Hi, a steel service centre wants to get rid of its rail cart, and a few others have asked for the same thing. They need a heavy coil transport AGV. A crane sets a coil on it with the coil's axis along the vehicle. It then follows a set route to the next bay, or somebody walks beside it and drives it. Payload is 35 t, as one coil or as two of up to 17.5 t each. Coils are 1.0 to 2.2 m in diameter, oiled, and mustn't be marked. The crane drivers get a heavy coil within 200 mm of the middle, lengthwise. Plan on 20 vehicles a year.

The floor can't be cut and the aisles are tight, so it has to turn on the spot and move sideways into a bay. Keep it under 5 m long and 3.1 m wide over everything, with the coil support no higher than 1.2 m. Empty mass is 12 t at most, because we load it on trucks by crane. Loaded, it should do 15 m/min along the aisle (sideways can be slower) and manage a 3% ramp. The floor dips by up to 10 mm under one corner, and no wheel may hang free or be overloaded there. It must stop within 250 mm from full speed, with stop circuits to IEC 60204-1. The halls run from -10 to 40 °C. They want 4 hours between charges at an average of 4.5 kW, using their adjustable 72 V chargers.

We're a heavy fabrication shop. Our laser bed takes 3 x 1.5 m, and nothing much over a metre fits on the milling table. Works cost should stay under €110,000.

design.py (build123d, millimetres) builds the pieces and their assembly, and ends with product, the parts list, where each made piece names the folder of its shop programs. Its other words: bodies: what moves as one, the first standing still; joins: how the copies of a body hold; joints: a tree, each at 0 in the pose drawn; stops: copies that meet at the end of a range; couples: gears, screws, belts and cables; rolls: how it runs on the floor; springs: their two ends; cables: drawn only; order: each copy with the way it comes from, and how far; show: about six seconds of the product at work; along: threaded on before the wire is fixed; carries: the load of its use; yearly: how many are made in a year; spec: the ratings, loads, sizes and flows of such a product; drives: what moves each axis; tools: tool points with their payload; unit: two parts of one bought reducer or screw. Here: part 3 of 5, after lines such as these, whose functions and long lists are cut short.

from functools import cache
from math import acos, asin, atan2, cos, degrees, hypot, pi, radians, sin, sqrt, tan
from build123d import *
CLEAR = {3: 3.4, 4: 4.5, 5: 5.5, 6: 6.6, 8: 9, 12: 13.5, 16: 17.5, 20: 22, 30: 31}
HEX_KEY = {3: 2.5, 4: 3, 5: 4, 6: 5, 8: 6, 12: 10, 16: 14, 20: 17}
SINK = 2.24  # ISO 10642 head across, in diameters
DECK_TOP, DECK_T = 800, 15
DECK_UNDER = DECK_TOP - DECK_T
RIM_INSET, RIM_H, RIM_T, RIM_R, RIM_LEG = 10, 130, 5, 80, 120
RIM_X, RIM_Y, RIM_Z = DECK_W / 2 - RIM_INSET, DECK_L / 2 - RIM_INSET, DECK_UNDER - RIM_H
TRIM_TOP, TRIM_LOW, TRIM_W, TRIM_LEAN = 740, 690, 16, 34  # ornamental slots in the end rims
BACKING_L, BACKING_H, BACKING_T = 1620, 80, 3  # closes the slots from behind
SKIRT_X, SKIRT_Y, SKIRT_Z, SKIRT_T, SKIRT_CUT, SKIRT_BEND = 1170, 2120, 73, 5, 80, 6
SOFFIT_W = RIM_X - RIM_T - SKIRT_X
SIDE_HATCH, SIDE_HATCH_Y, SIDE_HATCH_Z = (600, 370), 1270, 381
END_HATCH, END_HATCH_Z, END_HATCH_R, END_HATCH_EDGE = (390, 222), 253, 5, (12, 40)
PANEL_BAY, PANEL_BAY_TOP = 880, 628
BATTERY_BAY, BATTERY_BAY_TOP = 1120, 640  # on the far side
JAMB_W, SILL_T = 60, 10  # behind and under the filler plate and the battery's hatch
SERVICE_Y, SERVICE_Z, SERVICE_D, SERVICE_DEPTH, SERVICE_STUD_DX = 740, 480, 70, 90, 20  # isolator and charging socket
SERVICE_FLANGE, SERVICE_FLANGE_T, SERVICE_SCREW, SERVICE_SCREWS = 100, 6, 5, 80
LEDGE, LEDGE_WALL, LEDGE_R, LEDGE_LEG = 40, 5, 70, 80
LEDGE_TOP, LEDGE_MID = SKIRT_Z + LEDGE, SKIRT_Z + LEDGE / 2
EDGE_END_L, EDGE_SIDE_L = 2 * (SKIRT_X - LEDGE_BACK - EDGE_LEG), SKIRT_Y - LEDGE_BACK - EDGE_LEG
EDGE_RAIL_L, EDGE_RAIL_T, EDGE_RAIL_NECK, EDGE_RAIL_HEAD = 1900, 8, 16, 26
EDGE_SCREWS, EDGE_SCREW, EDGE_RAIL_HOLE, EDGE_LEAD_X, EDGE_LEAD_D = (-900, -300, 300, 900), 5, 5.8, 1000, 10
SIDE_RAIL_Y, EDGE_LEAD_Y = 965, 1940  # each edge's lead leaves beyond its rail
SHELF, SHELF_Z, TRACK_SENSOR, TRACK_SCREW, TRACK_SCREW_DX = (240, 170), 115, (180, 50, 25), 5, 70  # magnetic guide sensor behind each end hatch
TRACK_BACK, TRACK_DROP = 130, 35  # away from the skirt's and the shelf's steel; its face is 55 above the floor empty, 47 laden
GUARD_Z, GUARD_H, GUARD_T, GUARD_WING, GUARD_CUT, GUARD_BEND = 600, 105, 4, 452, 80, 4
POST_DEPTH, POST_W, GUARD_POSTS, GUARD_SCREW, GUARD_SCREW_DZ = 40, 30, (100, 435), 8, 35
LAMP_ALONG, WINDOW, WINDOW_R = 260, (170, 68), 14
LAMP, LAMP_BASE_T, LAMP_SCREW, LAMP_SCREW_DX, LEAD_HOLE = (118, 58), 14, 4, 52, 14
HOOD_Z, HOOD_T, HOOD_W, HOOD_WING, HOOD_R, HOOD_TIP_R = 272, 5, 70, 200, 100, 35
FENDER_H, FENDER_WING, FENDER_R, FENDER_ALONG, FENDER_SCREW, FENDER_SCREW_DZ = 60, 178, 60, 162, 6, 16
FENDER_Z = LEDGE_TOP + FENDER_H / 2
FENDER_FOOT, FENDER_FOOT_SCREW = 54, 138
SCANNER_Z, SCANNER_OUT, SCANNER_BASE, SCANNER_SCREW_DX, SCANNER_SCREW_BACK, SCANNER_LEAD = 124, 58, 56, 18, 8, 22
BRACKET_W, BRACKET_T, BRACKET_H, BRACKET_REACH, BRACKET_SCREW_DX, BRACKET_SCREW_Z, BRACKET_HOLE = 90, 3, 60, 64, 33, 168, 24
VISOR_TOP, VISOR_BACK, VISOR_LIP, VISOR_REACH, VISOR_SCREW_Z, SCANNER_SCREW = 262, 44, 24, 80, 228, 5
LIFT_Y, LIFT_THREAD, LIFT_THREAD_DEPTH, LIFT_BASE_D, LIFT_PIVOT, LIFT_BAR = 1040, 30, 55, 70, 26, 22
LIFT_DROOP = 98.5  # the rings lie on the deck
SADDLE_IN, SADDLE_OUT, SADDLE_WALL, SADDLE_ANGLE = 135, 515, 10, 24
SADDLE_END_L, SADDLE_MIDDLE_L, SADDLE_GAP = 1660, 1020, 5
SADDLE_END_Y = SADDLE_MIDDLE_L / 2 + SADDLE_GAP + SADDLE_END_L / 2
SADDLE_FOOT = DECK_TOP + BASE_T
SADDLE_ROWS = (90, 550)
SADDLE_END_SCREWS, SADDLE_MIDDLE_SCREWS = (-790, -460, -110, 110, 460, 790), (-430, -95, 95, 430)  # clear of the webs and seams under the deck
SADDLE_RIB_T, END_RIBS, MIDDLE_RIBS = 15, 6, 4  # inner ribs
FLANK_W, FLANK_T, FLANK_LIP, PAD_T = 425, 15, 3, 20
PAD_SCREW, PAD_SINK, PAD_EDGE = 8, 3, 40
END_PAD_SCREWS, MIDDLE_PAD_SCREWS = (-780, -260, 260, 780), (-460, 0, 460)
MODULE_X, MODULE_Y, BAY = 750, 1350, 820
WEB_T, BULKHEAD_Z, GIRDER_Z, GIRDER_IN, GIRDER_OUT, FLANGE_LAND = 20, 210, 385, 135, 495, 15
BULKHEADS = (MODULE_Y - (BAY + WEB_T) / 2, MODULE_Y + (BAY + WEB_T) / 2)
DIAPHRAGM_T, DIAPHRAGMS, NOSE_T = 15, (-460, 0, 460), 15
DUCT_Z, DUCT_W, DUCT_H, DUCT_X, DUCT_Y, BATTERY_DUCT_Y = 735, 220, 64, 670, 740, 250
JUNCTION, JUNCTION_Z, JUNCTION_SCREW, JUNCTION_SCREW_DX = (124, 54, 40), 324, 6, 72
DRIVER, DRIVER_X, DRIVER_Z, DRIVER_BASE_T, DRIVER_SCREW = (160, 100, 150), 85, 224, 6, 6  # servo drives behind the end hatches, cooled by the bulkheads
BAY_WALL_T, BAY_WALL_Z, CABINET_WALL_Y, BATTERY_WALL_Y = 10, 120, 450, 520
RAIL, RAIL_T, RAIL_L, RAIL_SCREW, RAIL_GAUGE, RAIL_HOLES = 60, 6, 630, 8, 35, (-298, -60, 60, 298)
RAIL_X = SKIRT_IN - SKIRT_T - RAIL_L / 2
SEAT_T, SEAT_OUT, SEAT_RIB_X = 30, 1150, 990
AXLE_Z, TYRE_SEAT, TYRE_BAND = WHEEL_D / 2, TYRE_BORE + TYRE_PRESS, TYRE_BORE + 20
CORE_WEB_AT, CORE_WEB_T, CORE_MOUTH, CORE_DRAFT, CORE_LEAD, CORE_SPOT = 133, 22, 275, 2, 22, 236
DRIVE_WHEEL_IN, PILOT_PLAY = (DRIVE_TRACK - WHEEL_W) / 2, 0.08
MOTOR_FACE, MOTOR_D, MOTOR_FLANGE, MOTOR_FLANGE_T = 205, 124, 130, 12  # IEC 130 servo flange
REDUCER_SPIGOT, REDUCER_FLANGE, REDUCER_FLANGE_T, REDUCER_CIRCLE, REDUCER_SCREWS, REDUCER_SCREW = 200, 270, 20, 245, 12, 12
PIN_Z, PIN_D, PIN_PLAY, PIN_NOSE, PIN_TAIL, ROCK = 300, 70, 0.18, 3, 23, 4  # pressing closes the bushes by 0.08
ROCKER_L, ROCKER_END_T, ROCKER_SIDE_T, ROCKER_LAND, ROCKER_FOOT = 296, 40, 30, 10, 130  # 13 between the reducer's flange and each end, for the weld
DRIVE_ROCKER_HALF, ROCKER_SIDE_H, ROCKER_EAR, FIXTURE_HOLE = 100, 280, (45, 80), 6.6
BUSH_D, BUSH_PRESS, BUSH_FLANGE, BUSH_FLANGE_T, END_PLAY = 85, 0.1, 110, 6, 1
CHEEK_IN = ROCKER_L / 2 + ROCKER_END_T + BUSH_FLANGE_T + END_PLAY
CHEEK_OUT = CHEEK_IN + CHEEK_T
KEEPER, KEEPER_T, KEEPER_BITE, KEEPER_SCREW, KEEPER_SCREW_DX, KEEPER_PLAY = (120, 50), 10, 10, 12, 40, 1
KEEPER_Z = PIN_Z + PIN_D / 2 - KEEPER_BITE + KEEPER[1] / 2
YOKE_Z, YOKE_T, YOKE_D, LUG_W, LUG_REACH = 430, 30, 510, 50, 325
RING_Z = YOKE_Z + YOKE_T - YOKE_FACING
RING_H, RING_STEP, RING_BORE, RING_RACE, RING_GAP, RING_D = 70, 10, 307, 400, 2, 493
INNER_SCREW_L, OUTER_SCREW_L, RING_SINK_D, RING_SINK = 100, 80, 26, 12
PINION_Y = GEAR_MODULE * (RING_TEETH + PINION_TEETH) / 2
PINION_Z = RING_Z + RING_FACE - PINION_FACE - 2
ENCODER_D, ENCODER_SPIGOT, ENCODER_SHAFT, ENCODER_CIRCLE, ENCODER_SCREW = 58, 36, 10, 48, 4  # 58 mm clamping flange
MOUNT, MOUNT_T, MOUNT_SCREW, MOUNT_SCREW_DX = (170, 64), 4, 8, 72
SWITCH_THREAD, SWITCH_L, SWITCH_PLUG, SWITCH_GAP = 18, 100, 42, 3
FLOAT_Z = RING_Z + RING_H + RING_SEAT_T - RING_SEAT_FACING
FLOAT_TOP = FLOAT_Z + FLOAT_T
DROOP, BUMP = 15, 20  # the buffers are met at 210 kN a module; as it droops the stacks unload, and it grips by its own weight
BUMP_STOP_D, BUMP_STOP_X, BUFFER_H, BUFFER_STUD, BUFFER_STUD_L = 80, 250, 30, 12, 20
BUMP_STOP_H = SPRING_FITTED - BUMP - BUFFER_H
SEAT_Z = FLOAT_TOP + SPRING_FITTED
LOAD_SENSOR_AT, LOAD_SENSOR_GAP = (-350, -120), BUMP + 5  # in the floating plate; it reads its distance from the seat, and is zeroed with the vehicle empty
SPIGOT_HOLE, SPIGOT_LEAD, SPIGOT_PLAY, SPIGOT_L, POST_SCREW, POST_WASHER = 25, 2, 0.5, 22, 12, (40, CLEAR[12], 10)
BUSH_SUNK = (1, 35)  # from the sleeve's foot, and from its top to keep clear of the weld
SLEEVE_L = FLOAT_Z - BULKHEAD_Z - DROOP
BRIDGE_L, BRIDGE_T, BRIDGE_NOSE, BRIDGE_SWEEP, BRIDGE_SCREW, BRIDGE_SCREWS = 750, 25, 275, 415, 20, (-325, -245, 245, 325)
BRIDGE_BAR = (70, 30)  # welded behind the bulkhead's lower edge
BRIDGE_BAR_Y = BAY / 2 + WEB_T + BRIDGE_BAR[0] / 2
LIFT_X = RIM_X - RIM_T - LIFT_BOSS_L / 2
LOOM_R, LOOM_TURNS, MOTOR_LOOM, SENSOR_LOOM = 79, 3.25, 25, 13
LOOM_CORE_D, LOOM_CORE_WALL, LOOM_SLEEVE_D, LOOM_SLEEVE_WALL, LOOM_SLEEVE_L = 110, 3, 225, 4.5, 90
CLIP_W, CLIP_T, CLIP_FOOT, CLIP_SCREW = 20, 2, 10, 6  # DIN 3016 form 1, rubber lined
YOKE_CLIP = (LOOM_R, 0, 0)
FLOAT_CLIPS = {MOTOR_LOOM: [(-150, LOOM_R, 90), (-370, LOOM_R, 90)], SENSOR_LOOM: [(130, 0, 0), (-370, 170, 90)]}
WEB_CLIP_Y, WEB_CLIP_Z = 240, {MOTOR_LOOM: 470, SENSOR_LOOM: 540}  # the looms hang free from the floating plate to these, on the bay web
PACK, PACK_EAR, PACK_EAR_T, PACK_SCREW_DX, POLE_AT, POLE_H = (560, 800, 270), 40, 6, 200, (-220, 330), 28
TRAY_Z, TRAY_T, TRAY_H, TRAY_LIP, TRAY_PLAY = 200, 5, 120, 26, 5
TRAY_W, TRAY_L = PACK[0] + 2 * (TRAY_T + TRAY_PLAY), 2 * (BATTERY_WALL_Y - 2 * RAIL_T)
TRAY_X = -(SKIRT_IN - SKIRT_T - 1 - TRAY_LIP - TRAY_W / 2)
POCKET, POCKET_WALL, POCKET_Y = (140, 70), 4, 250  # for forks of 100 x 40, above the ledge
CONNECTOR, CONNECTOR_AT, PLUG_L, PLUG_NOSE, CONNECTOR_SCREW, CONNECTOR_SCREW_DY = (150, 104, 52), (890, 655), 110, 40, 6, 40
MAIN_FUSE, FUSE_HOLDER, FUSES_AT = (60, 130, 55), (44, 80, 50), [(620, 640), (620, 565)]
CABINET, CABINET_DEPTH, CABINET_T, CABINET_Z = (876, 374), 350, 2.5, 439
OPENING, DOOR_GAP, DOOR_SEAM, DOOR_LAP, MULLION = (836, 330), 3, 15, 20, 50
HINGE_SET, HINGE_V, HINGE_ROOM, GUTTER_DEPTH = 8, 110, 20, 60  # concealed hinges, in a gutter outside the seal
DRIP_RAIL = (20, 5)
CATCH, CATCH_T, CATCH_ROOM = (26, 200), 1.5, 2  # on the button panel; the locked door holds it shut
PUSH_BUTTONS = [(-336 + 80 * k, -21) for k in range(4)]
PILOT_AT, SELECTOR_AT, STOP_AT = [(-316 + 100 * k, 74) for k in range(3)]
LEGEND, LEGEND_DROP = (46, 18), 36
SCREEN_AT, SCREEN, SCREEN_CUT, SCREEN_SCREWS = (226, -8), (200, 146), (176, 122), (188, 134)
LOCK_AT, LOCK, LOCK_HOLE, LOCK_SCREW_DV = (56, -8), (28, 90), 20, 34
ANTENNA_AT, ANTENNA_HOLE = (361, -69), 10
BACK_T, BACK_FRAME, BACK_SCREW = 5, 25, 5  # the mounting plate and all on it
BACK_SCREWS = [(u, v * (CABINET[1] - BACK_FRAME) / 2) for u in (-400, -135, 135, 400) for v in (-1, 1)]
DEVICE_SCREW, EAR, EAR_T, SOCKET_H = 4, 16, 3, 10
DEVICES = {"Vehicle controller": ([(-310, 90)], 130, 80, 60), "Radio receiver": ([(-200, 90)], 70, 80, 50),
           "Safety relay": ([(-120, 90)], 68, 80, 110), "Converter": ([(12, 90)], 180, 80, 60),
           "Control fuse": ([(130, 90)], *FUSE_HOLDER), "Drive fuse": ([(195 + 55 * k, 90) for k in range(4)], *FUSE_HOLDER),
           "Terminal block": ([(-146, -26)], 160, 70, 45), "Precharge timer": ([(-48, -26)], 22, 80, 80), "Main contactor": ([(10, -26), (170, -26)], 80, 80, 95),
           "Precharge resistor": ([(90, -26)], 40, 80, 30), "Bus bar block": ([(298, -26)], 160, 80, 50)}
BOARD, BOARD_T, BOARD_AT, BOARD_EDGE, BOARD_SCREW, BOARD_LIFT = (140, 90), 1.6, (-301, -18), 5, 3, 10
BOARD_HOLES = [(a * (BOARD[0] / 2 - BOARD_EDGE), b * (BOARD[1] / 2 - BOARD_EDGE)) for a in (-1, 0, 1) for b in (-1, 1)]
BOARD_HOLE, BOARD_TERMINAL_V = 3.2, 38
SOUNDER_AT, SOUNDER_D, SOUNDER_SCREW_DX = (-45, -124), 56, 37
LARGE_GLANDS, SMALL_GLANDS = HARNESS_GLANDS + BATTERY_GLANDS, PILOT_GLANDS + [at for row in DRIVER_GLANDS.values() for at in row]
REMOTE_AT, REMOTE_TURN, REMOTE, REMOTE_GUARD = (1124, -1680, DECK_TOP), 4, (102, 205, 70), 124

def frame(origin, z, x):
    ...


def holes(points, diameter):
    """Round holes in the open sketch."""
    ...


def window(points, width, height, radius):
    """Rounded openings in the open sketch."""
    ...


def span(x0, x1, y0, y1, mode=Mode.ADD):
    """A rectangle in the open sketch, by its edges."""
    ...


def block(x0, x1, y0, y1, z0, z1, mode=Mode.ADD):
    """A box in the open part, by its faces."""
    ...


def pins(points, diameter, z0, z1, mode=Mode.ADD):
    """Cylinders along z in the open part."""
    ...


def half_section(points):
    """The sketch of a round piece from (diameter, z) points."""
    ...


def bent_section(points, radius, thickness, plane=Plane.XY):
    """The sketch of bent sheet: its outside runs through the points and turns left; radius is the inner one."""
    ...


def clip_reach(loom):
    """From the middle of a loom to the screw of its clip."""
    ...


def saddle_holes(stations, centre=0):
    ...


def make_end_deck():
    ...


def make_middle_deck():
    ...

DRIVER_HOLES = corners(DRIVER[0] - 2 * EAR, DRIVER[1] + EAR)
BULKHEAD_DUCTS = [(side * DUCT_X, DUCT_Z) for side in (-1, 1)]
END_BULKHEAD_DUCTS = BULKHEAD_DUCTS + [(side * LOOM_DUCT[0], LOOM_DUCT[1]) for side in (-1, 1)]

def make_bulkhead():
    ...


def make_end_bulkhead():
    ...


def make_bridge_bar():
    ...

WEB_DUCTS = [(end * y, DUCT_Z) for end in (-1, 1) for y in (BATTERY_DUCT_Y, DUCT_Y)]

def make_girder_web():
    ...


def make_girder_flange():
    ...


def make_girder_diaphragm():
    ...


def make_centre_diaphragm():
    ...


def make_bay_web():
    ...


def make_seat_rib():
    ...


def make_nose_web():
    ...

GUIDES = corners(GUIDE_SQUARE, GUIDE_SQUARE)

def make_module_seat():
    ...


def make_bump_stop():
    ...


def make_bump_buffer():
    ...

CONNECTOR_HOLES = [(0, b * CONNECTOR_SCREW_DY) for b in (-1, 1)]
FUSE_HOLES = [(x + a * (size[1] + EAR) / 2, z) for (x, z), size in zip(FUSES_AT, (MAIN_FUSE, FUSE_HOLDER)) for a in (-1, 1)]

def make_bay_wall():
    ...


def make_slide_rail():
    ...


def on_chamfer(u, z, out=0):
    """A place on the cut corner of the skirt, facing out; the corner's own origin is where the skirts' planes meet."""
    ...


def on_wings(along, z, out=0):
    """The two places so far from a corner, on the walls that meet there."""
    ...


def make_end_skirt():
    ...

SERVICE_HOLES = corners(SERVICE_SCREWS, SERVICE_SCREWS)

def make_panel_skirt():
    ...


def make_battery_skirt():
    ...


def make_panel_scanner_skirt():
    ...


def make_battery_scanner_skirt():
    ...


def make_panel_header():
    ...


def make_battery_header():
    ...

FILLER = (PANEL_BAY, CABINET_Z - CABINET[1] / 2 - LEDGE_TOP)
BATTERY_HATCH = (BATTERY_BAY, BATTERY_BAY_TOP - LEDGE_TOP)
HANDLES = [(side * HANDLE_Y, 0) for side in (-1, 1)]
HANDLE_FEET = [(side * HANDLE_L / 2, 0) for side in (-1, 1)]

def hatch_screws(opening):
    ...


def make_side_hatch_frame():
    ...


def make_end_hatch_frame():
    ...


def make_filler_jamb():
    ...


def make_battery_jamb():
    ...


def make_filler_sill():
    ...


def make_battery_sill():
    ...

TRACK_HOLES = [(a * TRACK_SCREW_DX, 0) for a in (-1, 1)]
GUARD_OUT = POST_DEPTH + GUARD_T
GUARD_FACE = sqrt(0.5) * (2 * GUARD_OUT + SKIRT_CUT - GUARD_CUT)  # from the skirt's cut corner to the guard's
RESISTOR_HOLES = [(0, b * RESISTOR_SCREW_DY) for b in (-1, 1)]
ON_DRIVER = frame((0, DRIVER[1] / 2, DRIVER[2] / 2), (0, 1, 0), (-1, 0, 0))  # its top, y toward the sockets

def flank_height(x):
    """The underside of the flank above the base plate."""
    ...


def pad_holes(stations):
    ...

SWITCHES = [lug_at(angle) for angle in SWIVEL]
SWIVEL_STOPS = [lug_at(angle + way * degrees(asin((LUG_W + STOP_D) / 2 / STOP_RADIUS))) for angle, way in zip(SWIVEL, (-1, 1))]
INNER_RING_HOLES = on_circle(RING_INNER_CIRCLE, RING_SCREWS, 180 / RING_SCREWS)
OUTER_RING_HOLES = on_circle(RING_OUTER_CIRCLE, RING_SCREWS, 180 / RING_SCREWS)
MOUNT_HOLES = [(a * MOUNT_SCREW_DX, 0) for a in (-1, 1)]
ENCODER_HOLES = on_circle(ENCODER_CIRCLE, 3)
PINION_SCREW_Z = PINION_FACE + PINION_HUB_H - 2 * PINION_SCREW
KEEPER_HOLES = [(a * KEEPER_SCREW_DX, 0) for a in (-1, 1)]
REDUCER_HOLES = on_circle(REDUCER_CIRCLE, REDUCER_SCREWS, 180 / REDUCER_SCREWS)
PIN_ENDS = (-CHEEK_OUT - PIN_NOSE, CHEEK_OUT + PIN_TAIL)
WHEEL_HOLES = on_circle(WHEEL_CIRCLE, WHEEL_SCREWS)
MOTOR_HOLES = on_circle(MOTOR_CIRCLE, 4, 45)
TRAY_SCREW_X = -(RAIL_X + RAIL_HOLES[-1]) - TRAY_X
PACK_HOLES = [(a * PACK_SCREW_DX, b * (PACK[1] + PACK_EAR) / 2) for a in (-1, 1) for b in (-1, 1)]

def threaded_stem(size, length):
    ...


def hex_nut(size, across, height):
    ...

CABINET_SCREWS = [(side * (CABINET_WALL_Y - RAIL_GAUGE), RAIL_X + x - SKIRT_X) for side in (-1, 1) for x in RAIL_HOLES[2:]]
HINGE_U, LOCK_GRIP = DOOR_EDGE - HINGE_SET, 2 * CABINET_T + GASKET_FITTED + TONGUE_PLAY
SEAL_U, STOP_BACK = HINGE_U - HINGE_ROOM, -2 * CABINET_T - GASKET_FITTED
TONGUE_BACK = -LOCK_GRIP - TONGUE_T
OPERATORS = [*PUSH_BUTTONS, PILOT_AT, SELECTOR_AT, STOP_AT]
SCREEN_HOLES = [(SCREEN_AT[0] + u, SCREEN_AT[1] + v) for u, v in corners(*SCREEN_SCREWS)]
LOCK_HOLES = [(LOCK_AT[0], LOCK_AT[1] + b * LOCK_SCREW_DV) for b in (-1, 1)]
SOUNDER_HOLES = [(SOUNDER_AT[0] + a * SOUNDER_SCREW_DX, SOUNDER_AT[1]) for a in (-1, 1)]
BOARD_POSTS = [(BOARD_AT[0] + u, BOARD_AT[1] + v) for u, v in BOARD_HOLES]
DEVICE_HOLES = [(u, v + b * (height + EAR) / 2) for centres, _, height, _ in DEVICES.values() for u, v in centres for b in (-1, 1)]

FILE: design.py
@cache
def make_antenna():
    with BuildPart() as antenna:
        pins([(0, 0)], 14, 0, 6)
        pins([(0, 0)], 10, 6, 42)
        with Locations((0, 40, 37)):
            Cone(5, 4, 84, rotation=(-90, 0, 0))
        threaded_stem(ANTENNA_HOLE, 12)
    return antenna.part


@cache
def make_antenna_nut():
    return hex_nut(ANTENNA_HOLE, 14, 3)


BUTTON_STEM, BUTTON_STEM_L = 22, 16


@cache
def make_button_bezel():
    with BuildPart() as bezel:
        revolve(half_section([(0, -BUTTON_STEM_L), (BUTTON_STEM, -BUTTON_STEM_L), (BUTTON_STEM, 0), (30, 0), (30, 9), (27, 12), (23, 12), (23, 5), (0, 5)]), Axis.Z)
    return bezel.part


@cache
def make_button_cap():
    with BuildPart() as cap:
        revolve(half_section([(0, 5), (22.6, 5), (22.6, 14), (20, 15), (0, 15)]), Axis.Z)
    return cap.part


@cache
def make_selector_knob():
    with BuildPart() as knob:
        pins([(0, 0)], 22.6, 5, 14)
        block(-4, 4, -13, 13, 13, 28)
    return knob.part


@cache
def make_pilot_lamp():
    with BuildPart() as lamp:
        revolve(half_section([(0, -BUTTON_STEM_L), (BUTTON_STEM, -BUTTON_STEM_L), (BUTTON_STEM, 0), (25, 0), (25, 2), (14, 4), (0, 4)]), Axis.Z)
    return lamp.part


@cache
def make_emergency_stop_button():
    section = [(0, -BUTTON_STEM_L), (BUTTON_STEM, -BUTTON_STEM_L), (BUTTON_STEM, 0), (30, 0), (30, 10), (22, 12), (22, 18), (42, 18), (42, 26), (34, 31), (0, 33)]
    with BuildPart() as button:
        revolve(half_section(section), Axis.Z)
    return button.part


CONTACT_DEPTH = 36


@cache
def make_contact_block():
    with BuildPart() as contacts:
        pins([(0, 0)], 30, 0, 14)
        block(-14, 14, -18, 18, 14, CONTACT_DEPTH)
        pins([(0, 0)], BUTTON_STEM, 0, 15, Mode.SUBTRACT)
        Hole(4)  # the lead's way to the terminals
    return contacts.part


@cache
def make_legend_plate():
    with BuildPart() as legend:
        with BuildSketch():
            RectangleRounded(*LEGEND, 2)
        extrude(amount=1)
    return legend.part


def device(width, height, depth, sockets):
    """A bought unit on two ears, with its plugs or studs on the front."""
    with BuildPart() as unit:
        with BuildSketch():
            RectangleRounded(min(width, 30), height + 2 * EAR, 3)
            holes([(0, b * (height + EAR) / 2) for b in (-1, 1)], CLEAR[DEVICE_SCREW])
        extrude(amount=EAR_T)
        with BuildSketch():
            RectangleRounded(width, height, 3)
        extrude(amount=depth)
        for u, v in sockets:
            block(u - 8, u + 8, v - 7, v + 7, depth, depth + SOCKET_H)
    return unit.part


def fuse_studs(size):
    return [(0, b * (size[1] / 2 - 15)) for b in (-1, 1)]


SOCKETS = {"Vehicle controller": [(u, v) for v in (22, -22) for u in (-45, -15, 15, 45)],
           "Radio receiver": [(-16, 22), (16, 22), (0, -22)],
           # stop chain, radio, controller; pilot, coils, mirror contacts; safe torque off twice, brakes; the edges of each end, the panel's stop button
           "Safety relay": [(u, v) for v in (27, 9, -9, -27) for u in (-22, 0, 22)],
           "Converter": [(55, -20), (-55, -20)], "Control fuse": fuse_studs(FUSE_HOLDER), "Drive fuse": fuse_studs(FUSE_HOLDER),
           "Terminal block": [(26 * k - 65, v) for v in (20, -20) for k in range(6)],
           "Main contactor": [(u, v) for v in (20, -22) for u in (-22, 22)],  # in, out, coil, mirror contact
           "Precharge resistor": [(0, 24), (0, -24)], "Precharge timer": [(0, 24), (0, -24)],
           "Bus bar block": [(32 * k - 64, v) for v in (20, -20) for k in range(5)]}  # plus above minus; the main leads lie on the last plus stud and the first minus stud


@cache
def make_device(name):
    return device(*DEVICES[name][1:], SOCKETS[name])


@cache
def make_fuse_holder(size):
    return device(*size, fuse_studs(size))


@cache
def make_output_board():
    with BuildPart() as board:
        with BuildSketch():
            Rectangle(*BOARD)
            holes(BOARD_HOLES, BOARD_HOLE)
        extrude(amount=BOARD_T)
    return board.part


@cache
def make_spacer(size, length, across):
    with BuildPart() as spacer:
        with BuildSketch():
            RegularPolygon(across / 2, 6, major_radius=False)
        extrude(amount=length)
        threaded_stem(size, size + 2)
        pins([(0, 0)], size, length - 2 * size - 1, length, Mode.SUBTRACT)
    return spacer.part


@cache
def make_gland(size):
    with BuildPart() as gland:
        with BuildSketch():
            RegularPolygon(size / 2 + 2, 6, major_radius=False)
        extrude(amount=16)
        revolve(half_section([(0, -8), (size, -8), (size, 20), (size - 5, 25), (0, 25)]), Axis.Z)
        Hole((size - 6) / 2)
    return gland.part


@cache
def make_sounder():
    with BuildPart() as sounder:
        with BuildSketch():
            SlotOverall(2 * SOUNDER_SCREW_DX + 14, 16)
            holes([(a * SOUNDER_SCREW_DX, 0) for a in (-1, 1)], CLEAR[DEVICE_SCREW])
        extrude(amount=EAR_T)
        revolve(half_section([(0, 0), (SOUNDER_D, 0), (SOUNDER_D, 45), (SOUNDER_D - 6, 45), (14, 25), (0, 25)]), Axis.Z)
    return sounder.part


# ---------------------------------------------------------------- radio remote

@cache
def make_remote_case():
    width, length, height = REMOTE
    with BuildPart() as case:
        with BuildSketch():
            RectangleRounded(width, length, 14)
        extrude(amount=height - 14, taper=-4)
        with BuildSketch(Plane.XY.offset(height - 14)):
            RectangleRounded(width + 22, length + 24, 18)
        extrude(amount=14)
        for end in (-1, 1):
            with BuildSketch(Plane.XZ.offset(end * (length / 2 + 2))):
                half = width / 2 + 8
                Polygon((-half + 4, height), (half, height), (half - 4, REMOTE_GUARD - 22), (half - 26, REMOTE_GUARD), (-half - 14, REMOTE_GUARD), (-half - 14, REMOTE_GUARD - 16), align=None)
                fillet(vertices().filter_by_position(Axis.Y, height + 1, REMOTE_GUARD), 6)
                window([(-2, height + 20)], width - 8, 38, 14)
            extrude(amount=8, both=True)  # guard handles
    return case.part


@cache
def make_remote_display():
    width, _, height = REMOTE
    with BuildPart() as display:
        with BuildSketch(Plane.XZ):
            Polygon((-width / 2 - 4, height), (-width / 2 + 34, height), (-width / 2 + 6, REMOTE_GUARD + 6), (-width / 2 - 8, REMOTE_GUARD + 2), align=None)
        extrude(amount=44, both=True)
    return display.part


@cache
def make_remote_controls():
    width, length, height = REMOTE
    stick = [(0, 0), (40, 0), (40, 5), (26, 9), (28, 14), (16, 19), (8, 22), (8, 26), (14, 30), (13, 42), (7, 47), (0, 47)]
    with BuildPart() as controls:
        block(-width / 2 + 36, width / 2, -length / 2 + 12, length / 2 - 12, height, height + 2)
        for y in (-62, 62):
            revolve(Pos(12, y, height + 2) * half_section(stick), Axis((12, y, 0), (0, 0, 1)))
        pins([(x, y) for x in (0, 36) for y in (-20, 20)], 14, height + 2, height + 18)
    return controls.part

@cache
def make_remote_strap():
    width, length, height = REMOTE
    side, end = width / 2 + 11, length / 2 + 12
    with BuildPart() as strap:
        loop = [(-side - 14, -end + 70), (-side - 34, -end - 14), (-side - 4, -end - 66), (10, -end - 60), (side + 2, -end - 40), (side + 34, -end + 10),
                (side + 30, end + 16), (side - 10, end + 100), (-side + 20, end + 110)]
        extrude(bent_section(loop, 18, 3), 3, dir=(0, 0, 1))
        extrude(bent_section(loop[:3], 18, 3), 50, dir=(0, 0, 1))
        extrude(bent_section([(-side + 24, -end - 63.5), *loop[3:6]], 18, 3), 20, dir=(0, 0, 1))
        for y in (-end + 36, end - 14):
            drop = [(side + 31, 0), (side + 34, 40), (side + 20, height + 22), (side, height + 20), (side, height - 10)]
            extrude(bent_section(drop, 4, 3, Plane.XZ.offset(-y)), 22, both=True)
    return strap.part


@cache
def make_remote_key():
    width, length, _ = REMOTE
    with BuildPart() as key:
        with BuildSketch(Plane.XZ.offset(length / 2 + 10).shift_origin((-width / 2 - 17, -length / 2 - 10, REMOTE_GUARD - 22))):
            Circle(9)
            holes([(0, 0)], 14)
            with Locations((0, -16)):
                Circle(9)
            span(-3, 3, -56, -20)
        extrude(amount=2)
    return key.part


@cache
def make_strap_buckle():
    width, length, _ = REMOTE
    with BuildPart() as buckle:
        with BuildSketch():
            with Locations((width / 2 + 56, length / 2 - 2)):
                RectangleRounded(27, 52, 4)
                with GridLocations(11, 0, 2, 1):
                    Rectangle(7, 44, mode=Mode.SUBTRACT)
        extrude(amount=6)
    return buckle.part


# ---------------------------------------------------------------- standard fasteners

def screw(size, length, head, socket_from, key):
    """head: (diameter, z) points from the shank to the top."""
    top = head[-1][1]
    with BuildPart() as part:
        revolve(half_section([(0, -length), (size - 1.2, -length), (size, -length + 0.6), *head, (0, top)]), Axis.Z)
        with BuildSketch(Plane.XY.offset(socket_from)):
            RegularPolygon(key / 2, 6, major_radius=False)
        extrude(amount=top - socket_from, mode=Mode.SUBTRACT)
    return part.part


@cache
def make_cap_screw(size, length):
    across = {3: 5.5, 4: 7, 5: 8.5, 6: 10, 8: 13}.get(size, 1.5 * size)
    return screw(size, length, [(size, 0), (across, 0), (across, 0.9 * size), (across - 0.2 * size, size)], 0.45 * size, HEX_KEY[size])


@cache
def make_button_screw(size, length):
    across = {4: 7.6, 5: 9.5, 6: 10.5, 8: 14}[size]
    return screw(size, length, [(size, 0), (across, 0), (across, 0.08 * size), (0.9 * across, 0.22 * size), (0.75 * size, 0.55 * size)], 0.2 * size, HEX_KEY[size] - 1)


@cache
def make_sunk_screw(size, length):
    return screw(size, length, [(size, -0.62 * size), (SINK * size, 0)], -0.4 * size, HEX_KEY[size] - 1)


@cache
def make_hexagon_screw(size, length):
    with BuildPart() as part:
        with BuildSketch():
            RegularPolygon(0.75 * size, 6, major_radius=False)
        extrude(amount=0.625 * size)
        revolve(half_section([(0, -length), (size - 1.2, -length), (size, -length + 0.6), (size, 0), (0, 0)]), Axis.Z)
    return part.part


@cache
def make_set_screw(size, length):
    return screw(size, length, [(size, 0)], -0.6 * size, size / 2)


@cache
def make_weld_nut():
    with BuildPart() as nut:
        with BuildSketch():
            Rectangle(14, 14)
            holes([(0, 0)], RAIL_SCREW)
        extrude(amount=6.5)
    return nut.part


# ---------------------------------------------------------------- places

QUARTERS = [(1, -1), (-1, 1), (-1, -1), (1, 1)]  # the scanners' diagonal first
ENDS, SIDES = (-1, 1), (1, -1)
OVER = Rot(180, 0, 0)


def turned(x, y, z, half_turn):
    return Location((x, y, z), (0, 0, 180 if half_turn else 0))


def across(y, thickness, way=1):
    """For an upright plate that runs across the vehicle, centred on y."""
    return frame((0, y + way * thickness / 2, 0), (0, -way, 0), (way, 0, 0))


def along(x, thickness, way=1):
    """For an upright plate that runs along the vehicle, centred on x."""
    return frame((x - way * thickness / 2, 0, 0), (way, 0, 0), (0, way, 0))


def on_end(end, x, z, out=0):
    return frame((x, end * (SKIRT_Y + out), z), (0, end, 0), (-end, 0, 0))


def on_side(side, y, z, out=0):
    return frame((side * (SKIRT_X + out), y, z), (side, 0, 0), (0, side, 0))


def on_each(places, *more):
    return [place * other for place in places for other in more]


def at_points(places, points, z=0, turn=Location()):
    return on_each(places, *[Pos(x, y, z) * turn for x, y in points])


def rib_places(length, count):
    return [across((length - SADDLE_RIB_T) * (k / (count - 1) - 0.5), SADDLE_RIB_T) for k in range(count)]


def clip_places(m, loom):
    """Along a module's loom: on the yoke, on the floating plate, on the bay web."""
    a, b = QUARTERS[m]
    seats = [(YOKE_CLIP, YOKE_Z + YOKE_T)] * (loom == MOTOR_LOOM) + [(clip, FLOAT_TOP) for clip in FLOAT_CLIPS[loom]]
    on_web = frame((a * (GIRDER_IN + WEB_T / 2), b * (MODULE_Y + WEB_CLIP_Y), WEB_CLIP_Z[loom]), (a, 0, 0), (0, 0, 1))
    return [MODULES[m] * Location((x, y, z), (0, 0, turn)) for (x, y, turn), z in seats] + [on_web]


CORNERS = [Location((a * SKIRT_X, b * SKIRT_Y, 0), (0, 0, degrees(atan2(b, a)) + 45)) for a, b in QUARTERS]
SCANNER_CORNERS = CORNERS[:2]
END_FACES = [turned(0, end * SKIRT_Y, 0, end > 0) for end in ENDS]
END_RIMS = [turned(0, end * RIM_Y, 0, end > 0) for end in ENDS]
MODULES = [turned(a * MODULE_X, b * MODULE_Y, 0, a < 0) for a, b in QUARTERS]
PIN_FACES = [frame((0, 0, PIN_Z), (0, b, 0), (-b, 0, 0)) for b in (1, -1)]
DRIVE_AXLES = on_each(MODULES, *[frame((0, 0, AXLE_Z), (a, 0, 0), (0, a, 0)) for a in SIDES])
WHEELS = on_each(DRIVE_AXLES, Pos(0, 0, DRIVE_WHEEL_IN))
ROCKER_PINS = on_each(MODULES, PIN_FACES[0])
KEEPERS = on_each(ROCKER_PINS, Pos(0, KEEPER_Z - PIN_Z, CHEEK_OUT))
SLEEVES = at_points(MODULES, GUIDES, BULKHEAD_Z + DROOP)
BRIDGES = on_each(MODULES, *[turned(0, 0, BULKHEAD_Z - BRIDGE_T, end < 0) for end in ENDS])
ENCODERS = on_each(MODULES, Pos(0, PINION_Y, FLOAT_Z))
PINIONS = on_each(MODULES, Pos(0, PINION_Y, PINION_Z))
LOAD_SENSORS = at_points(MODULES, [LOAD_SENSOR_AT], SEAT_Z - LOAD_SENSOR_GAP, OVER)
BUMP_STOPS = at_points(MODULES, [(-BUMP_STOP_X, 0), (BUMP_STOP_X, 0)], SEAT_Z - BUMP_STOP_H)
END_WEDGES = [turned(0, b * SADDLE_END_Y, SADDLE_FOOT, a < 0) for a, b in QUARTERS]
MIDDLE_WEDGES = [turned(0, 0, SADDLE_FOOT, side < 0) for side in SIDES]
OUTER_WALL, INNER_WALL = along(SADDLE_OUT - SADDLE_WALL / 2, SADDLE_WALL), along(SADDLE_IN + SADDLE_WALL / 2, SADDLE_WALL)
FLANK = Pos(SADDLE_IN - FLANK_LIP, 0, flank_height(SADDLE_IN - FLANK_LIP)) * Rot(0, -SADDLE_ANGLE, 0)
PAD = FLANK * Pos(0, 0, FLANK_T)
SIDE_HATCHES = [on_side(a, b * SIDE_HATCH_Y, SIDE_HATCH_Z) for a, b in QUARTERS]
END_HATCHES = [on_end(end, 0, END_HATCH_Z) for end in ENDS]
FILLER_AT, BATTERY_HATCH_AT = on_side(1, 0, LEDGE_TOP + FILLER[1] / 2), on_side(-1, 0, LEDGE_TOP + BATTERY_HATCH[1] / 2)
FLUSH, BEHIND = Pos(0, 0, -SKIRT_T), Pos(0, 0, -2 * SKIRT_T)
HATCH_HANDLES = at_points([BATTERY_HATCH_AT], HANDLES)
END_EDGES = [on_end(end, 0, LEDGE_MID, LEDGE) for end in ENDS]
SIDE_EDGES = [on_side(a, b * EDGE_SIDE_L / 2, LEDGE_MID, LEDGE) for a, b in QUARTERS]
EDGE_RAILS = END_EDGES + [on_side(a, b * SIDE_RAIL_Y, LEDGE_MID, LEDGE) for a, b in QUARTERS]
EDGE_LEADS = on_each(END_EDGES, Pos(EDGE_LEAD_X, 0, 0)) + [on_side(a, b * EDGE_LEAD_Y, LEDGE_MID, LEDGE) for a, b in QUARTERS]
LAMPS = on_each(CORNERS, *on_wings(LAMP_ALONG, GUARD_Z))
CORNER_STOPS = on_each(CORNERS, on_chamfer(0, GUARD_Z, GUARD_FACE))
BRACKETS = on_each(SCANNER_CORNERS, on_chamfer(0, SCANNER_Z))
SCANNERS = on_each(BRACKETS, Pos(0, 0, SCANNER_OUT) * Rot(-90, 0, 0))
LIFTING_POINTS = [frame((a * LIFT_X, b * LIFT_Y, DECK_TOP), (0, 0, 1), (0, a, 0)) for a, b in QUARTERS]
JUNCTIONS, DRIVERS = ([frame((a * DRIVER_X, b * (BULKHEADS[1] + WEB_T / 2), z), (0, b, 0), (-b, 0, 0)) for a, b in QUARTERS] for z in (JUNCTION_Z, DRIVER_Z))
RESISTORS = on_each(DRIVERS, ON_DRIVER)
CLIPS = {loom: [place for m in range(4) for place in clip_places(m, loom)] for loom in (MOTOR_LOOM, SENSOR_LOOM)}
SHELVES = on_each(END_FACES, Pos(0, SKIRT_T + TRACK_BACK, SHELF_Z))
SKIRT_LEADS = (LAMPS + on_each(CORNERS, on_chamfer(0, GUARD_Z)) + on_each(BRACKETS, Pos(0, SCANNER_LEAD, 0))
               + on_each(EDGE_LEADS, Pos(0, 0, -LEDGE)))
WALL_Y = {1: CABINET_WALL_Y, -1: BATTERY_WALL_Y}
RAIL_TOP = {1: CABINET_Z - CABINET[1] / 2, -1: TRAY_Z}
TRAY = Pos(TRAY_X, 0, TRAY_Z)
SERVICE = [on_side(-1, end * SERVICE_Y, SERVICE_Z) for end in ENDS]
FRONT = on_side(1, 0, CABINET_Z)
SHEET = FRONT * Pos(0, 0, -CABINET_T)
BACK = FRONT * Pos(0, 0, -CABINET_DEPTH - BACK_T)
BATTERY_WALL = frame((0, -BATTERY_WALL_Y, 0), (0, 1, 0), (-1, 0, 0))
BATTERY_SOCKET = BATTERY_WALL * Pos(*CONNECTOR_AT)
FUSES = at_points([BATTERY_WALL], FUSES_AT, 0, Rot(0, 0, 90))
CABINET_FEET = [FRONT * frame((u, -CABINET[1] / 2, w), (0, 1, 0), (1, 0, 0)) for u, w in CABINET_SCREWS]
TRAY_FEET = at_points([TRAY], [(TRAY_SCREW_X, end * (BATTERY_WALL_Y - RAIL_GAUGE)) for end in ENDS])
PACK_FEET = at_points([TRAY], PACK_HOLES)
LEAVES = on_each([FRONT], Location(), Rot(0, 0, 180))  # the door, then the button panel
HINGES = at_points(LEAVES, [(HINGE_U, -HINGE_V), (HINGE_U, HINGE_V)], -HINGE_SET)
SIDE_SKIRTS = ["Panel scanner skirt", "Battery scanner skirt", "Battery skirt", "Panel skirt"]
ON_DECK = Location(REMOTE_AT, (0, 0, REMOTE_TURN))
REMOTE_PARTS = ["Remote case", "Remote display", "Remote controls", "Remote strap", "Remote key", "Strap buckle"]

AT = {
    "Middle deck": [Pos(0, 0, DECK_UNDER)],
    "End deck": [turned(0, 0, DECK_UNDER, end < 0) for end in ENDS],
    **{name: [across(end * y, WEB_T) for end in ENDS] for name, y in zip(("Bulkhead", "End bulkhead"), BULKHEADS)},
    "Bridge bar": on_each(BRIDGES, Pos(0, BRIDGE_BAR_Y, BRIDGE_T + BRIDGE_BAR[1] / 2)),
    "Girder web": [along(side * x, WEB_T) for side in SIDES for x in (GIRDER_IN, GIRDER_OUT)],
    "Girder diaphragm": [Pos(side * (GIRDER_IN + GIRDER_OUT) / 2, 0, 0) * across(y, DIAPHRAGM_T) for side in SIDES for y in DIAPHRAGMS],
    "Centre diaphragm": [across(y, DIAPHRAGM_T) for y in DIAPHRAGMS],
    "Girder flange": [Pos(side * (GIRDER_IN + GIRDER_OUT) / 2, 0, GIRDER_Z - WEB_T) for side in SIDES],
    "Bay web": [Pos(0, b * MODULE_Y, 0) * along(a * GIRDER_IN, WEB_T) for a, b in QUARTERS],
    "Seat rib": [Pos(0, b * MODULE_Y, (SEAT_Z + SEAT_T + DECK_UNDER) / 2) * along(a * x, WEB_T) for a, b in QUARTERS for x in (GIRDER_OUT, SEAT_RIB_X)],
    "Module seat": on_each(MODULES, Pos(0, 0, SEAT_Z)),
    "Bump stop": BUMP_STOPS,
    "Bump buffer": on_each(BUMP_STOPS, OVER),
    "Nose web": [Pos(0, b * (BULKHEADS[1] + WEB_T / 2), 0) * along(a * x, NOSE_T, b) for a, b in QUARTERS for x in (GIRDER_IN, GIRDER_OUT)],
    "Bay wall": [across(b * (WALL_Y[a] + BAY_WALL_T / 2), BAY_WALL_T, a) for a, b in QUARTERS],
    "Slide rail": [turned(a * RAIL_X, b * WALL_Y[a], RAIL_TOP[a] - RAIL_T, b > 0) for a, b in QUARTERS],
    "End skirt": END_FACES,
    **{name: [along(a * (SKIRT_X - SKIRT_T / 2), SKIRT_T, b)] for name, (a, b) in zip(SIDE_SKIRTS, QUARTERS)},
    "Panel header": [on_side(1, 0, (PANEL_BAY_TOP + DECK_UNDER) / 2) * FLUSH],
    "Battery header": [on_side(-1, 0, (BATTERY_BAY_TOP + DECK_UNDER) / 2) * FLUSH],
    "Side hatch frame": on_each(SIDE_HATCHES, BEHIND),
    "End hatch frame": on_each(END_HATCHES, BEHIND),
    "Filler jamb": [FILLER_AT * turned(end * PANEL_BAY / 2, 0, 0, end < 0) * BEHIND for end in ENDS],
    "Battery jamb": [BATTERY_HATCH_AT * turned(-end * BATTERY_BAY / 2, 0, 0, end > 0) * BEHIND for end in ENDS],
    "Filler sill": [on_side(1, 0, LEDGE_MID, -SILL_T)],
    "Battery sill": [on_side(-1, 0, LEDGE_MID, -SILL_T)],
    "Lifting boss": on_each(LIFTING_POINTS, Pos(0, 0, -DECK_T)),
    "End rim": END_RIMS,
    "Rim backing": [on_end(end, 0, (TRIM_TOP + TRIM_LOW) / 2, SOFFIT_W - BACKING_T) for end in ENDS],
    **{name: [on_side(side, 0, RIM_Z + RIM_H / 2, SOFFIT_W + RIM_T / 2)] for name, side in zip(("Panel rim", "Battery rim"), SIDES)},
    "End soffit": on_each(END_FACES, Pos(0, 0, RIM_Z)),
    "Side soffit": [Location((side * (SKIRT_X + SOFFIT_W / 2), 0, RIM_Z), (0, 0, 90)) for side in SIDES],
    "End ledge": [on_end(end, 0, LEDGE_MID, LEDGE / 2) for end in ENDS],
    "Side ledge": [on_side(side, 0, LEDGE_MID, LEDGE / 2) for side in SIDES],
    "Ledge corner": on_each(CORNERS, Pos(0, 0, LEDGE_MID)),
    "Guard post": on_each(CORNERS, *[place for s in GUARD_POSTS for place in on_wings(s, GUARD_Z, POST_DEPTH / 2)]),
    "Fender post": on_each(SCANNER_CORNERS, *[place * Rot(0, 0, turn) for place, turn in zip(on_wings(FENDER_WING, FENDER_Z), (0, 180))]),
    "Scanner hood": on_each(SCANNER_CORNERS, Pos(0, 0, HOOD_Z)),
    "Sensor shelf": SHELVES,

    "Side hatch": on_each(SIDE_HATCHES, FLUSH),
    "End hatch": on_each(END_HATCHES, FLUSH),
    "Filler plate": [FILLER_AT * FLUSH],
    "Battery hatch": [BATTERY_HATCH_AT * FLUSH],
    "Hatch handle": HATCH_HANDLES,
    "Handle screw, thread lock": at_points(HATCH_HANDLES, HANDLE_FEET, -SKIRT_T, OVER),
    "Hatch screw": [place for covers, opening in ((SIDE_HATCHES, SIDE_HATCH), (END_HATCHES, END_HATCH), ([FILLER_AT], FILLER), ([BATTERY_HATCH_AT], BATTERY_HATCH))
                    for place in at_points(covers, hatch_screws(opening))],
    "Edge rail": EDGE_RAILS,
    "Edge rail screw": at_points(EDGE_RAILS, [(x, 0) for x in EDGE_SCREWS], EDGE_RAIL_T),
    "End safety edge": END_EDGES,
    "Side safety edge": SIDE_EDGES,
    "Safety edge corner": on_each(CORNERS, Pos(0, 0, LEDGE_MID)),
    "Grommet": on_each(SKIRT_LEADS, FLUSH) + on_each(SHELVES, Pos(0, 0, SKIRT_T) * OVER),
    "Lead sleeve": EDGE_LEADS,
    "Guide sensor": on_each(SHELVES, Pos(0, 0, -TRACK_DROP)),
    "Guide sensor spacer": at_points(SHELVES, TRACK_HOLES, -TRACK_DROP),
    "Guide sensor screw": at_points(SHELVES, TRACK_HOLES, SKIRT_T),
    "Lamp base": LAMPS,
    "Lamp lens": LAMPS,
    "Lamp screw, nylon patch": at_points(LAMPS, [(-LAMP_SCREW_DX, 0), (LAMP_SCREW_DX, 0)], LAMP_BASE_T),
    "Corner guard": on_each(CORNERS, Pos(0, 0, GUARD_Z)),
    "Stop collar": CORNER_STOPS,
    "Guard screw, thread lock": on_each(CORNERS, *[place for s in GUARD_POSTS for b in (-1, 1) for place in on_wings(s, GUARD_Z + b * GUARD_SCREW_DZ, GUARD_OUT)]),
    "Emergency stop button": CORNER_STOPS + at_points([FRONT], [STOP_AT]),
    "Contact block": on_each(CORNER_STOPS, Pos(0, 0, -GUARD_T) * OVER) + at_points([SHEET], OPERATORS, 0, OVER),
    "Scanner bracket": BRACKETS,
    "Scanner visor": on_each(SCANNER_CORNERS, on_chamfer(0, VISOR_TOP)),
    "Laser scanner": SCANNERS,
    "Scanner window": SCANNERS,
    "Scanner screw, thread lock": at_points(SCANNERS, [(a * SCANNER_SCREW_DX, SCANNER_SCREW_BACK) for a in (-1, 1)], -BRACKET_T, OVER),
    "Bracket screw, thread lock": on_each(SCANNER_CORNERS, *[on_chamfer(a * BRACKET_SCREW_DX, z, BRACKET_T) for z in (BRACKET_SCREW_Z, VISOR_SCREW_Z) for a in (-1, 1)]),
    "Scanner fender": on_each(SCANNER_CORNERS, Pos(0, 0, FENDER_Z)),
    "Fender screw, thread lock": on_each(SCANNER_CORNERS, *[place for b in (-1, 1) for place in on_wings(FENDER_ALONG, FENDER_Z + b * FENDER_SCREW_DZ, GUARD_OUT)]),
    "Fender post screw, thread lock": on_each(SCANNER_CORNERS, *[place for b in (-1, 1) for place in on_wings(FENDER_FOOT_SCREW, FENDER_Z + b * FENDER_SCREW_DZ, BRACKET_T)]),
    "Lifting point": LIFTING_POINTS,
    "Lifting ring": on_each(LIFTING_POINTS, Pos(0, 0, LIFT_PIVOT) * Rot(90 + LIFT_DROOP, 0, 0)),
    "Junction box": JUNCTIONS,
    "Junction box screw, thread lock": at_points(JUNCTIONS, [(-JUNCTION_SCREW_DX, 0), (JUNCTION_SCREW_DX, 0)], 4),
    "Servo drive": DRIVERS,
    "Drive screw, thread lock": at_points(DRIVERS, DRIVER_HOLES, DRIVER_BASE_T),
    "Braking resistor": RESISTORS,
    "Resistor screw, thread lock": at_points(RESISTORS, RESISTOR_HOLES, EAR_T),

    "End saddle base": [turned(a * sum(SADDLE_ROWS) / 2, b * SADDLE_END_Y, DECK_TOP, b < 0) for a, b in QUARTERS],
    "Middle saddle base": [Pos(side * sum(SADDLE_ROWS) / 2, 0, DECK_TOP) for side in SIDES],
    "Saddle rib": on_each(END_WEDGES, *rib_places(SADDLE_END_L, END_RIBS)) + on_each(MIDDLE_WEDGES, *rib_places(SADDLE_MIDDLE_L, MIDDLE_RIBS)),
    "End outer wall": on_each(END_WEDGES, OUTER_WALL),
    "Middle outer wall": on_each(MIDDLE_WEDGES, OUTER_WALL),
    "End inner wall": on_each(END_WEDGES, INNER_WALL),
    "Middle inner wall": on_each(MIDDLE_WEDGES, INNER_WALL),
    "End flank": on_each(END_WEDGES, FLANK),
    "Middle flank": on_each(MIDDLE_WEDGES, FLANK),
    "End pad": on_each(END_WEDGES, PAD),
    "Middle pad": on_each(MIDDLE_WEDGES, PAD),
    "Pad screw, thread lock": at_points(on_each(END_WEDGES, PAD), pad_holes(END_PAD_SCREWS), PAD_T - PAD_SINK) + at_points(on_each(MIDDLE_WEDGES, PAD), pad_holes(MIDDLE_PAD_SCREWS), PAD_T - PAD_SINK),
    "Saddle screw, thread lock": [Pos(x, y, SADDLE_FOOT) for x, y in saddle_holes(SADDLE_MIDDLE_SCREWS) + [hole for end in ENDS for hole in saddle_holes(SADDLE_END_SCREWS, end * SADDLE_END_Y)]],

    "Guide post": at_points(MODULES, GUIDES, BULKHEAD_Z),
    "Guide bridge": BRIDGES,
    "Post washer": at_points(MODULES, GUIDES, BULKHEAD_Z - BRIDGE_T, OVER),
    "Guide post screw, thread lock": at_points(MODULES, GUIDES, BULKHEAD_Z - BRIDGE_T - POST_WASHER[2], OVER),
    "Bridge screw, thread lock": at_points(BRIDGES, [(x, BRIDGE_BAR_Y) for x in BRIDGE_SCREWS], 0, OVER),
    "Disc spring stack": at_points(MODULES, GUIDES, SEAT_Z, OVER),
    "Floating plate": on_each(MODULES, Pos(0, 0, FLOAT_Z)),
    "Ring seat": on_each(MODULES, Pos(0, 0, FLOAT_Z) * OVER),
    "Swivel stop": at_points(MODULES, SWIVEL_STOPS, YOKE_Z + 5),
    "Guide sleeve": SLEEVES,
    "Guide bush": on_each(SLEEVES, Pos(0, 0, BUSH_SUNK[0]), Pos(0, 0, SLEEVE_L - BUSH_SUNK[1]) * OVER),
    "Drive slewing inner ring": on_each(MODULES, Pos(0, 0, RING_Z)),
    "Drive slewing outer ring": on_each(MODULES, Pos(0, 0, RING_Z)),
    "Inner ring screw": at_points(MODULES, INNER_RING_HOLES, RING_Z + RING_STEP + RING_SINK, OVER),
    "Outer ring screw": at_points(MODULES, OUTER_RING_HOLES, RING_Z + RING_H - RING_STEP),
    "Encoder mount": on_each(ENCODERS, Pos(0, 0, -MOUNT_T)),
    "Encoder mount screw, thread lock": at_points(ENCODERS, MOUNT_HOLES, -MOUNT_T, OVER),
    "Swivel encoder": ENCODERS,
    "Encoder shaft": ENCODERS,
    "Encoder screw": at_points(ENCODERS, ENCODER_HOLES, -MOUNT_T, OVER),
    "Encoder pinion": PINIONS,
    "Pinion set screw, thread lock": on_each(PINIONS, frame((ENCODER_SHAFT / 2 - 1 + 10, 0, PINION_SCREW_Z), (1, 0, 0), (0, 1, 0))),
    "Swivel limit switch": at_points(MODULES, SWITCHES, RING_Z + SWITCH_GAP),
    "Switch nut": at_points(MODULES, SWITCHES, FLOAT_Z, OVER),
    "Load sensor": LOAD_SENSORS,
    "Load sensor nut": at_points(MODULES, [LOAD_SENSOR_AT], FLOAT_Z, OVER),
    "Loom core": on_each(MODULES, Pos(0, 0, YOKE_Z + YOKE_T)),
    "Loom sleeve": on_each(MODULES, Pos(0, 0, FLOAT_TOP - LOOM_SLEEVE_L)),
    "Motor loom clip": CLIPS[MOTOR_LOOM],
    "Sensor loom clip": CLIPS[SENSOR_LOOM],
    "Clip screw, thread lock": [place * Pos(clip_reach(loom), 0, CLIP_T) for loom, places in CLIPS.items() for place in places],
    "Yoke plate": on_each(MODULES, Pos(0, 0, YOKE_Z)),
    "Yoke cheek": on_each(on_each(MODULES, *PIN_FACES), Pos(0, 0, CHEEK_IN)),
    "Rocker pin": ROCKER_PINS,
    "Keeper plate": KEEPERS,
    "Keeper screw, thread lock": at_points(KEEPERS, KEEPER_HOLES, KEEPER_T),
    "Grease nipple": on_each(ROCKER_PINS, Pos(0, 0, PIN_ENDS[0]) * OVER, Pos(0, 0, PIN_ENDS[1])),
    "Drive rocker end": on_each(on_each(MODULES, *PIN_FACES), Pos(0, 0, ROCKER_L / 2)),
    "Drive rocker side": on_each(DRIVE_AXLES, Pos(0, 0, DRIVE_ROCKER_HALF - ROCKER_SIDE_T)),
    "Rocker bush": on_each(on_each(MODULES, *PIN_FACES), Pos(0, 0, CHEEK_IN - END_PLAY) * OVER),
    **{name: DRIVE_AXLES for name in ("Reducer spindle", "Reducer hub", "Reducer sun", "Motor stator", "Motor rotor", "Motor brake", "Motor encoder")},
    "Motor screw, thread lock": at_points(DRIVE_AXLES, MOTOR_HOLES, MOTOR_FACE - MOTOR_FLANGE_T, OVER),
    "Reducer screw, thread lock": at_points(DRIVE_AXLES, REDUCER_HOLES, DRIVE_ROCKER_HALF + REDUCER_FLANGE_T),
    "Wheel core": WHEELS,
    "Tyre band": WHEELS,
    "Tyre": WHEELS,
    "Wheel screw, thread lock": at_points(WHEELS, WHEEL_HOLES, CORE_WEB_AT + CORE_WEB_T),

    "Battery tray": [TRAY],
    "Tray wall": [TRAY * along(side * (TRAY_W - TRAY_T) / 2, TRAY_T) for side in SIDES],
    "Fork pocket": at_points([TRAY], [(0, end * POCKET_Y) for end in ENDS], -POCKET[1] / 2),
    "Traction battery": [TRAY * Pos(0, 0, TRAY_T)],
    "Battery screw, thread lock": on_each(PACK_FEET, Pos(0, 0, TRAY_T + PACK_EAR_T)),
    "Battery socket": [BATTERY_SOCKET],
    "Battery plug": [BATTERY_SOCKET],
    "Socket screw": at_points([BATTERY_SOCKET], CONNECTOR_HOLES, 12),
    "Main fuse": FUSES[:1],
    "Charge fuse": FUSES[1:],

    "Fuse holder screw": at_points([BATTERY_WALL], FUSE_HOLES, EAR_T),
    "Battery isolator": SERVICE[:1],
    "Charging socket": SERVICE[1:],
    "Service screw, thread lock": at_points(SERVICE, SERVICE_HOLES, SERVICE_FLANGE_T),
    "Cabinet shell": [FRONT],
    "Cabinet roof": [FRONT * frame((0, CABINET[1] / 2 - CABINET_T, -(CABINET_DEPTH + CABINET_T) / 2), (0, 1, 0), (1, 0, 0))],
    "Cabinet front": [SHEET],
    "Drip rail": [FRONT * Pos(0, (CABINET[1] - DRIP_RAIL[0]) / 2, 0)],
    "Door stop": [FRONT * Pos(0, 0, STOP_BACK)],
    "Door gasket": [FRONT * Pos(0, 0, STOP_BACK + CABINET_T)],
    "Hinge gutter": [LEAVES[0], LEAVES[1] * Pos(0, -CABINET_T, 0)],
    "Cabinet back frame": [BACK],
    "Weld nut": on_each(CABINET_FEET, Pos(0, 0, CABINET_T)) + on_each(TRAY_FEET, Pos(0, 0, TRAY_T)) + on_each(PACK_FEET, OVER),
    "Rail screw, thread lock": on_each(CABINET_FEET + TRAY_FEET, Pos(0, 0, -RAIL_T) * OVER),
    "Mounting plate": [BACK * Pos(0, 0, -BACK_T)],
    "Mounting plate screw, thread lock": at_points([BACK], BACK_SCREWS, -BACK_T, OVER),
    **{name: at_points([BACK], centres) for name, (centres, *_) in DEVICES.items()},
    "Device screw, nylon patch": at_points([BACK], DEVICE_HOLES, EAR_T) + at_points([BACK], SOUNDER_HOLES, -BACK_T - EAR_T, OVER),
    "Sounder": at_points([BACK], [SOUNDER_AT], -BACK_T, OVER),
    "Large gland": at_points([BACK], LARGE_GLANDS, -BACK_T, OVER),
    "Small gland": at_points([BACK], SMALL_GLANDS, -BACK_T, OVER),
    "Board spacer": at_points([BACK], BOARD_POSTS),
    "Output board": at_points([BACK], [BOARD_AT], BOARD_LIFT),
    "Board screw": at_points([BACK], BOARD_POSTS, BOARD_LIFT + BOARD_T),
    "Button panel": [SHEET],
    "Catch strip": at_points([SHEET], [(DOOR_SEAM, 0)], -CATCH_T),
    "Button bezel": at_points([FRONT], PUSH_BUTTONS),
    "Green button": at_points([FRONT], PUSH_BUTTONS[:3]),
    "Red button": at_points([FRONT], PUSH_BUTTONS[3:]),
    "Selector bezel": at_points([FRONT], [SELECTOR_AT]),
    "Selector knob": at_points([FRONT], [SELECTOR_AT]),
    "Pilot lamp": at_points([FRONT], [PILOT_AT]),
    "Legend plate": at_points([FRONT], [(u, v - LEGEND_DROP) for u, v in OPERATORS]),
    "Cabinet door": [SHEET],
    "Hinge bracket": HINGES,
    "Hinge leaf": HINGES,
    "Door lock": at_points([FRONT], [LOCK_AT]),
    "Lock barrel": at_points([FRONT], [LOCK_AT]),
    "Lock tongue": at_points([FRONT], [LOCK_AT], TONGUE_BACK),
    "Tongue screw, thread lock": at_points([FRONT], [LOCK_AT], TONGUE_BACK, OVER),
    "Touch screen": at_points([FRONT], [SCREEN_AT]),
    "Screen glass": at_points([FRONT], [SCREEN_AT], 7),
    "Door screw, nylon patch": at_points([SHEET], SCREEN_HOLES + LOCK_HOLES, 0, OVER),
    "Antenna": at_points([FRONT], [ANTENNA_AT]),
    "Antenna nut": at_points([SHEET], [ANTENNA_AT], 0, OVER),
    **{name: [ON_DECK] for name in REMOTE_PARTS},
}
DUCTS = [(name, k, place * Pos(*at)) for name, windows in (("Bulkhead", BULKHEAD_DUCTS), ("End bulkhead", END_BULKHEAD_DUCTS), ("Girder web", WEB_DUCTS), ("Bay wall", [(DUCT_X, DUCT_Z)]))
         for k, place in enumerate(AT[name]) for at in windows]
AT["Duct liner"] = [place for _, _, place in DUCTS]


if __name__ == "__main__":
    assembly = Compound(children=[
        *[at * make_middle_deck() for at in AT["Middle deck"]],  # Middle deck
        *[at * make_end_deck() for at in AT["End deck"]],  # End deck
        *[at * make_bulkhead() for at in AT["Bulkhead"]],  # Bulkhead
        *[at * make_end_bulkhead() for at in AT["End bulkhead"]],  # End bulkhead
        *[at * make_bridge_bar() for at in AT["Bridge bar"]],  # Bridge bar
        *[at * make_girder_web() for at in AT["Girder web"]],  # Girder web
        *[at * make_girder_diaphragm() for at in AT["Girder diaphragm"]],  # Girder diaphragm
        *[at * make_centre_diaphragm() for at in AT["Centre diaphragm"]],  # Centre diaphragm
        *[at * make_girder_flange() for at in AT["Girder flange"]],  # Girder flange
        *[at * make_bay_web() for at in AT["Bay web"]],  # Bay web
        *[at * make_seat_rib() for at in AT["Seat rib"]],  # Seat rib
        *[at * make_module_seat() for at in AT["Module seat"]],  # Module seat
        *[at * make_bump_stop() for at in AT["Bump stop"]],  # Bump stop
        *[at * make_bump_buffer() for at in AT["Bump buffer"]],  # Bump buffer
        *[at * make_nose_web() for at in AT["Nose web"]],  # Nose web
        *[at * make_bay_wall() for at in AT["Bay wall"]],  # Bay wall
        *[at * make_slide_rail() for at in AT["Slide rail"]],  # Slide rail
        *[at * make_end_skirt() for at in AT["End skirt"]],  # End skirt
        *[at * make_panel_skirt() for at in AT["Panel skirt"]],  # Panel skirt
        *[at * make_battery_skirt() for at in AT["Battery skirt"]],  # Battery skirt
        *[at * make_panel_scanner_skirt() for at in AT["Panel scanner skirt"]],  # Panel scanner skirt
        *[at * make_battery_scanner_skirt() for at in AT["Battery scanner skirt"]],  # Battery scanner skirt
        *[at * make_panel_header() for at in AT["Panel header"]],  # Panel header
        *[at * make_battery_header() for at in AT["Battery header"]],  # Battery header
        *[at * make_side_hatch_frame() for at in AT["Side hatch frame"]],  # Side hatch frame
        *[at * make_end_hatch_frame() for at in AT["End hatch frame"]],  # End hatch frame
        *[at * make_filler_jamb() for at in AT["Filler jamb"]],  # Filler jamb
        *[at * make_battery_jamb() for at in AT["Battery jamb"]],  # Battery jamb
        *[at * make_filler_sill() for at in AT["Filler sill"]],  # Filler sill
        *[at * make_battery_sill() for at in AT["Battery sill"]],  # Battery sill
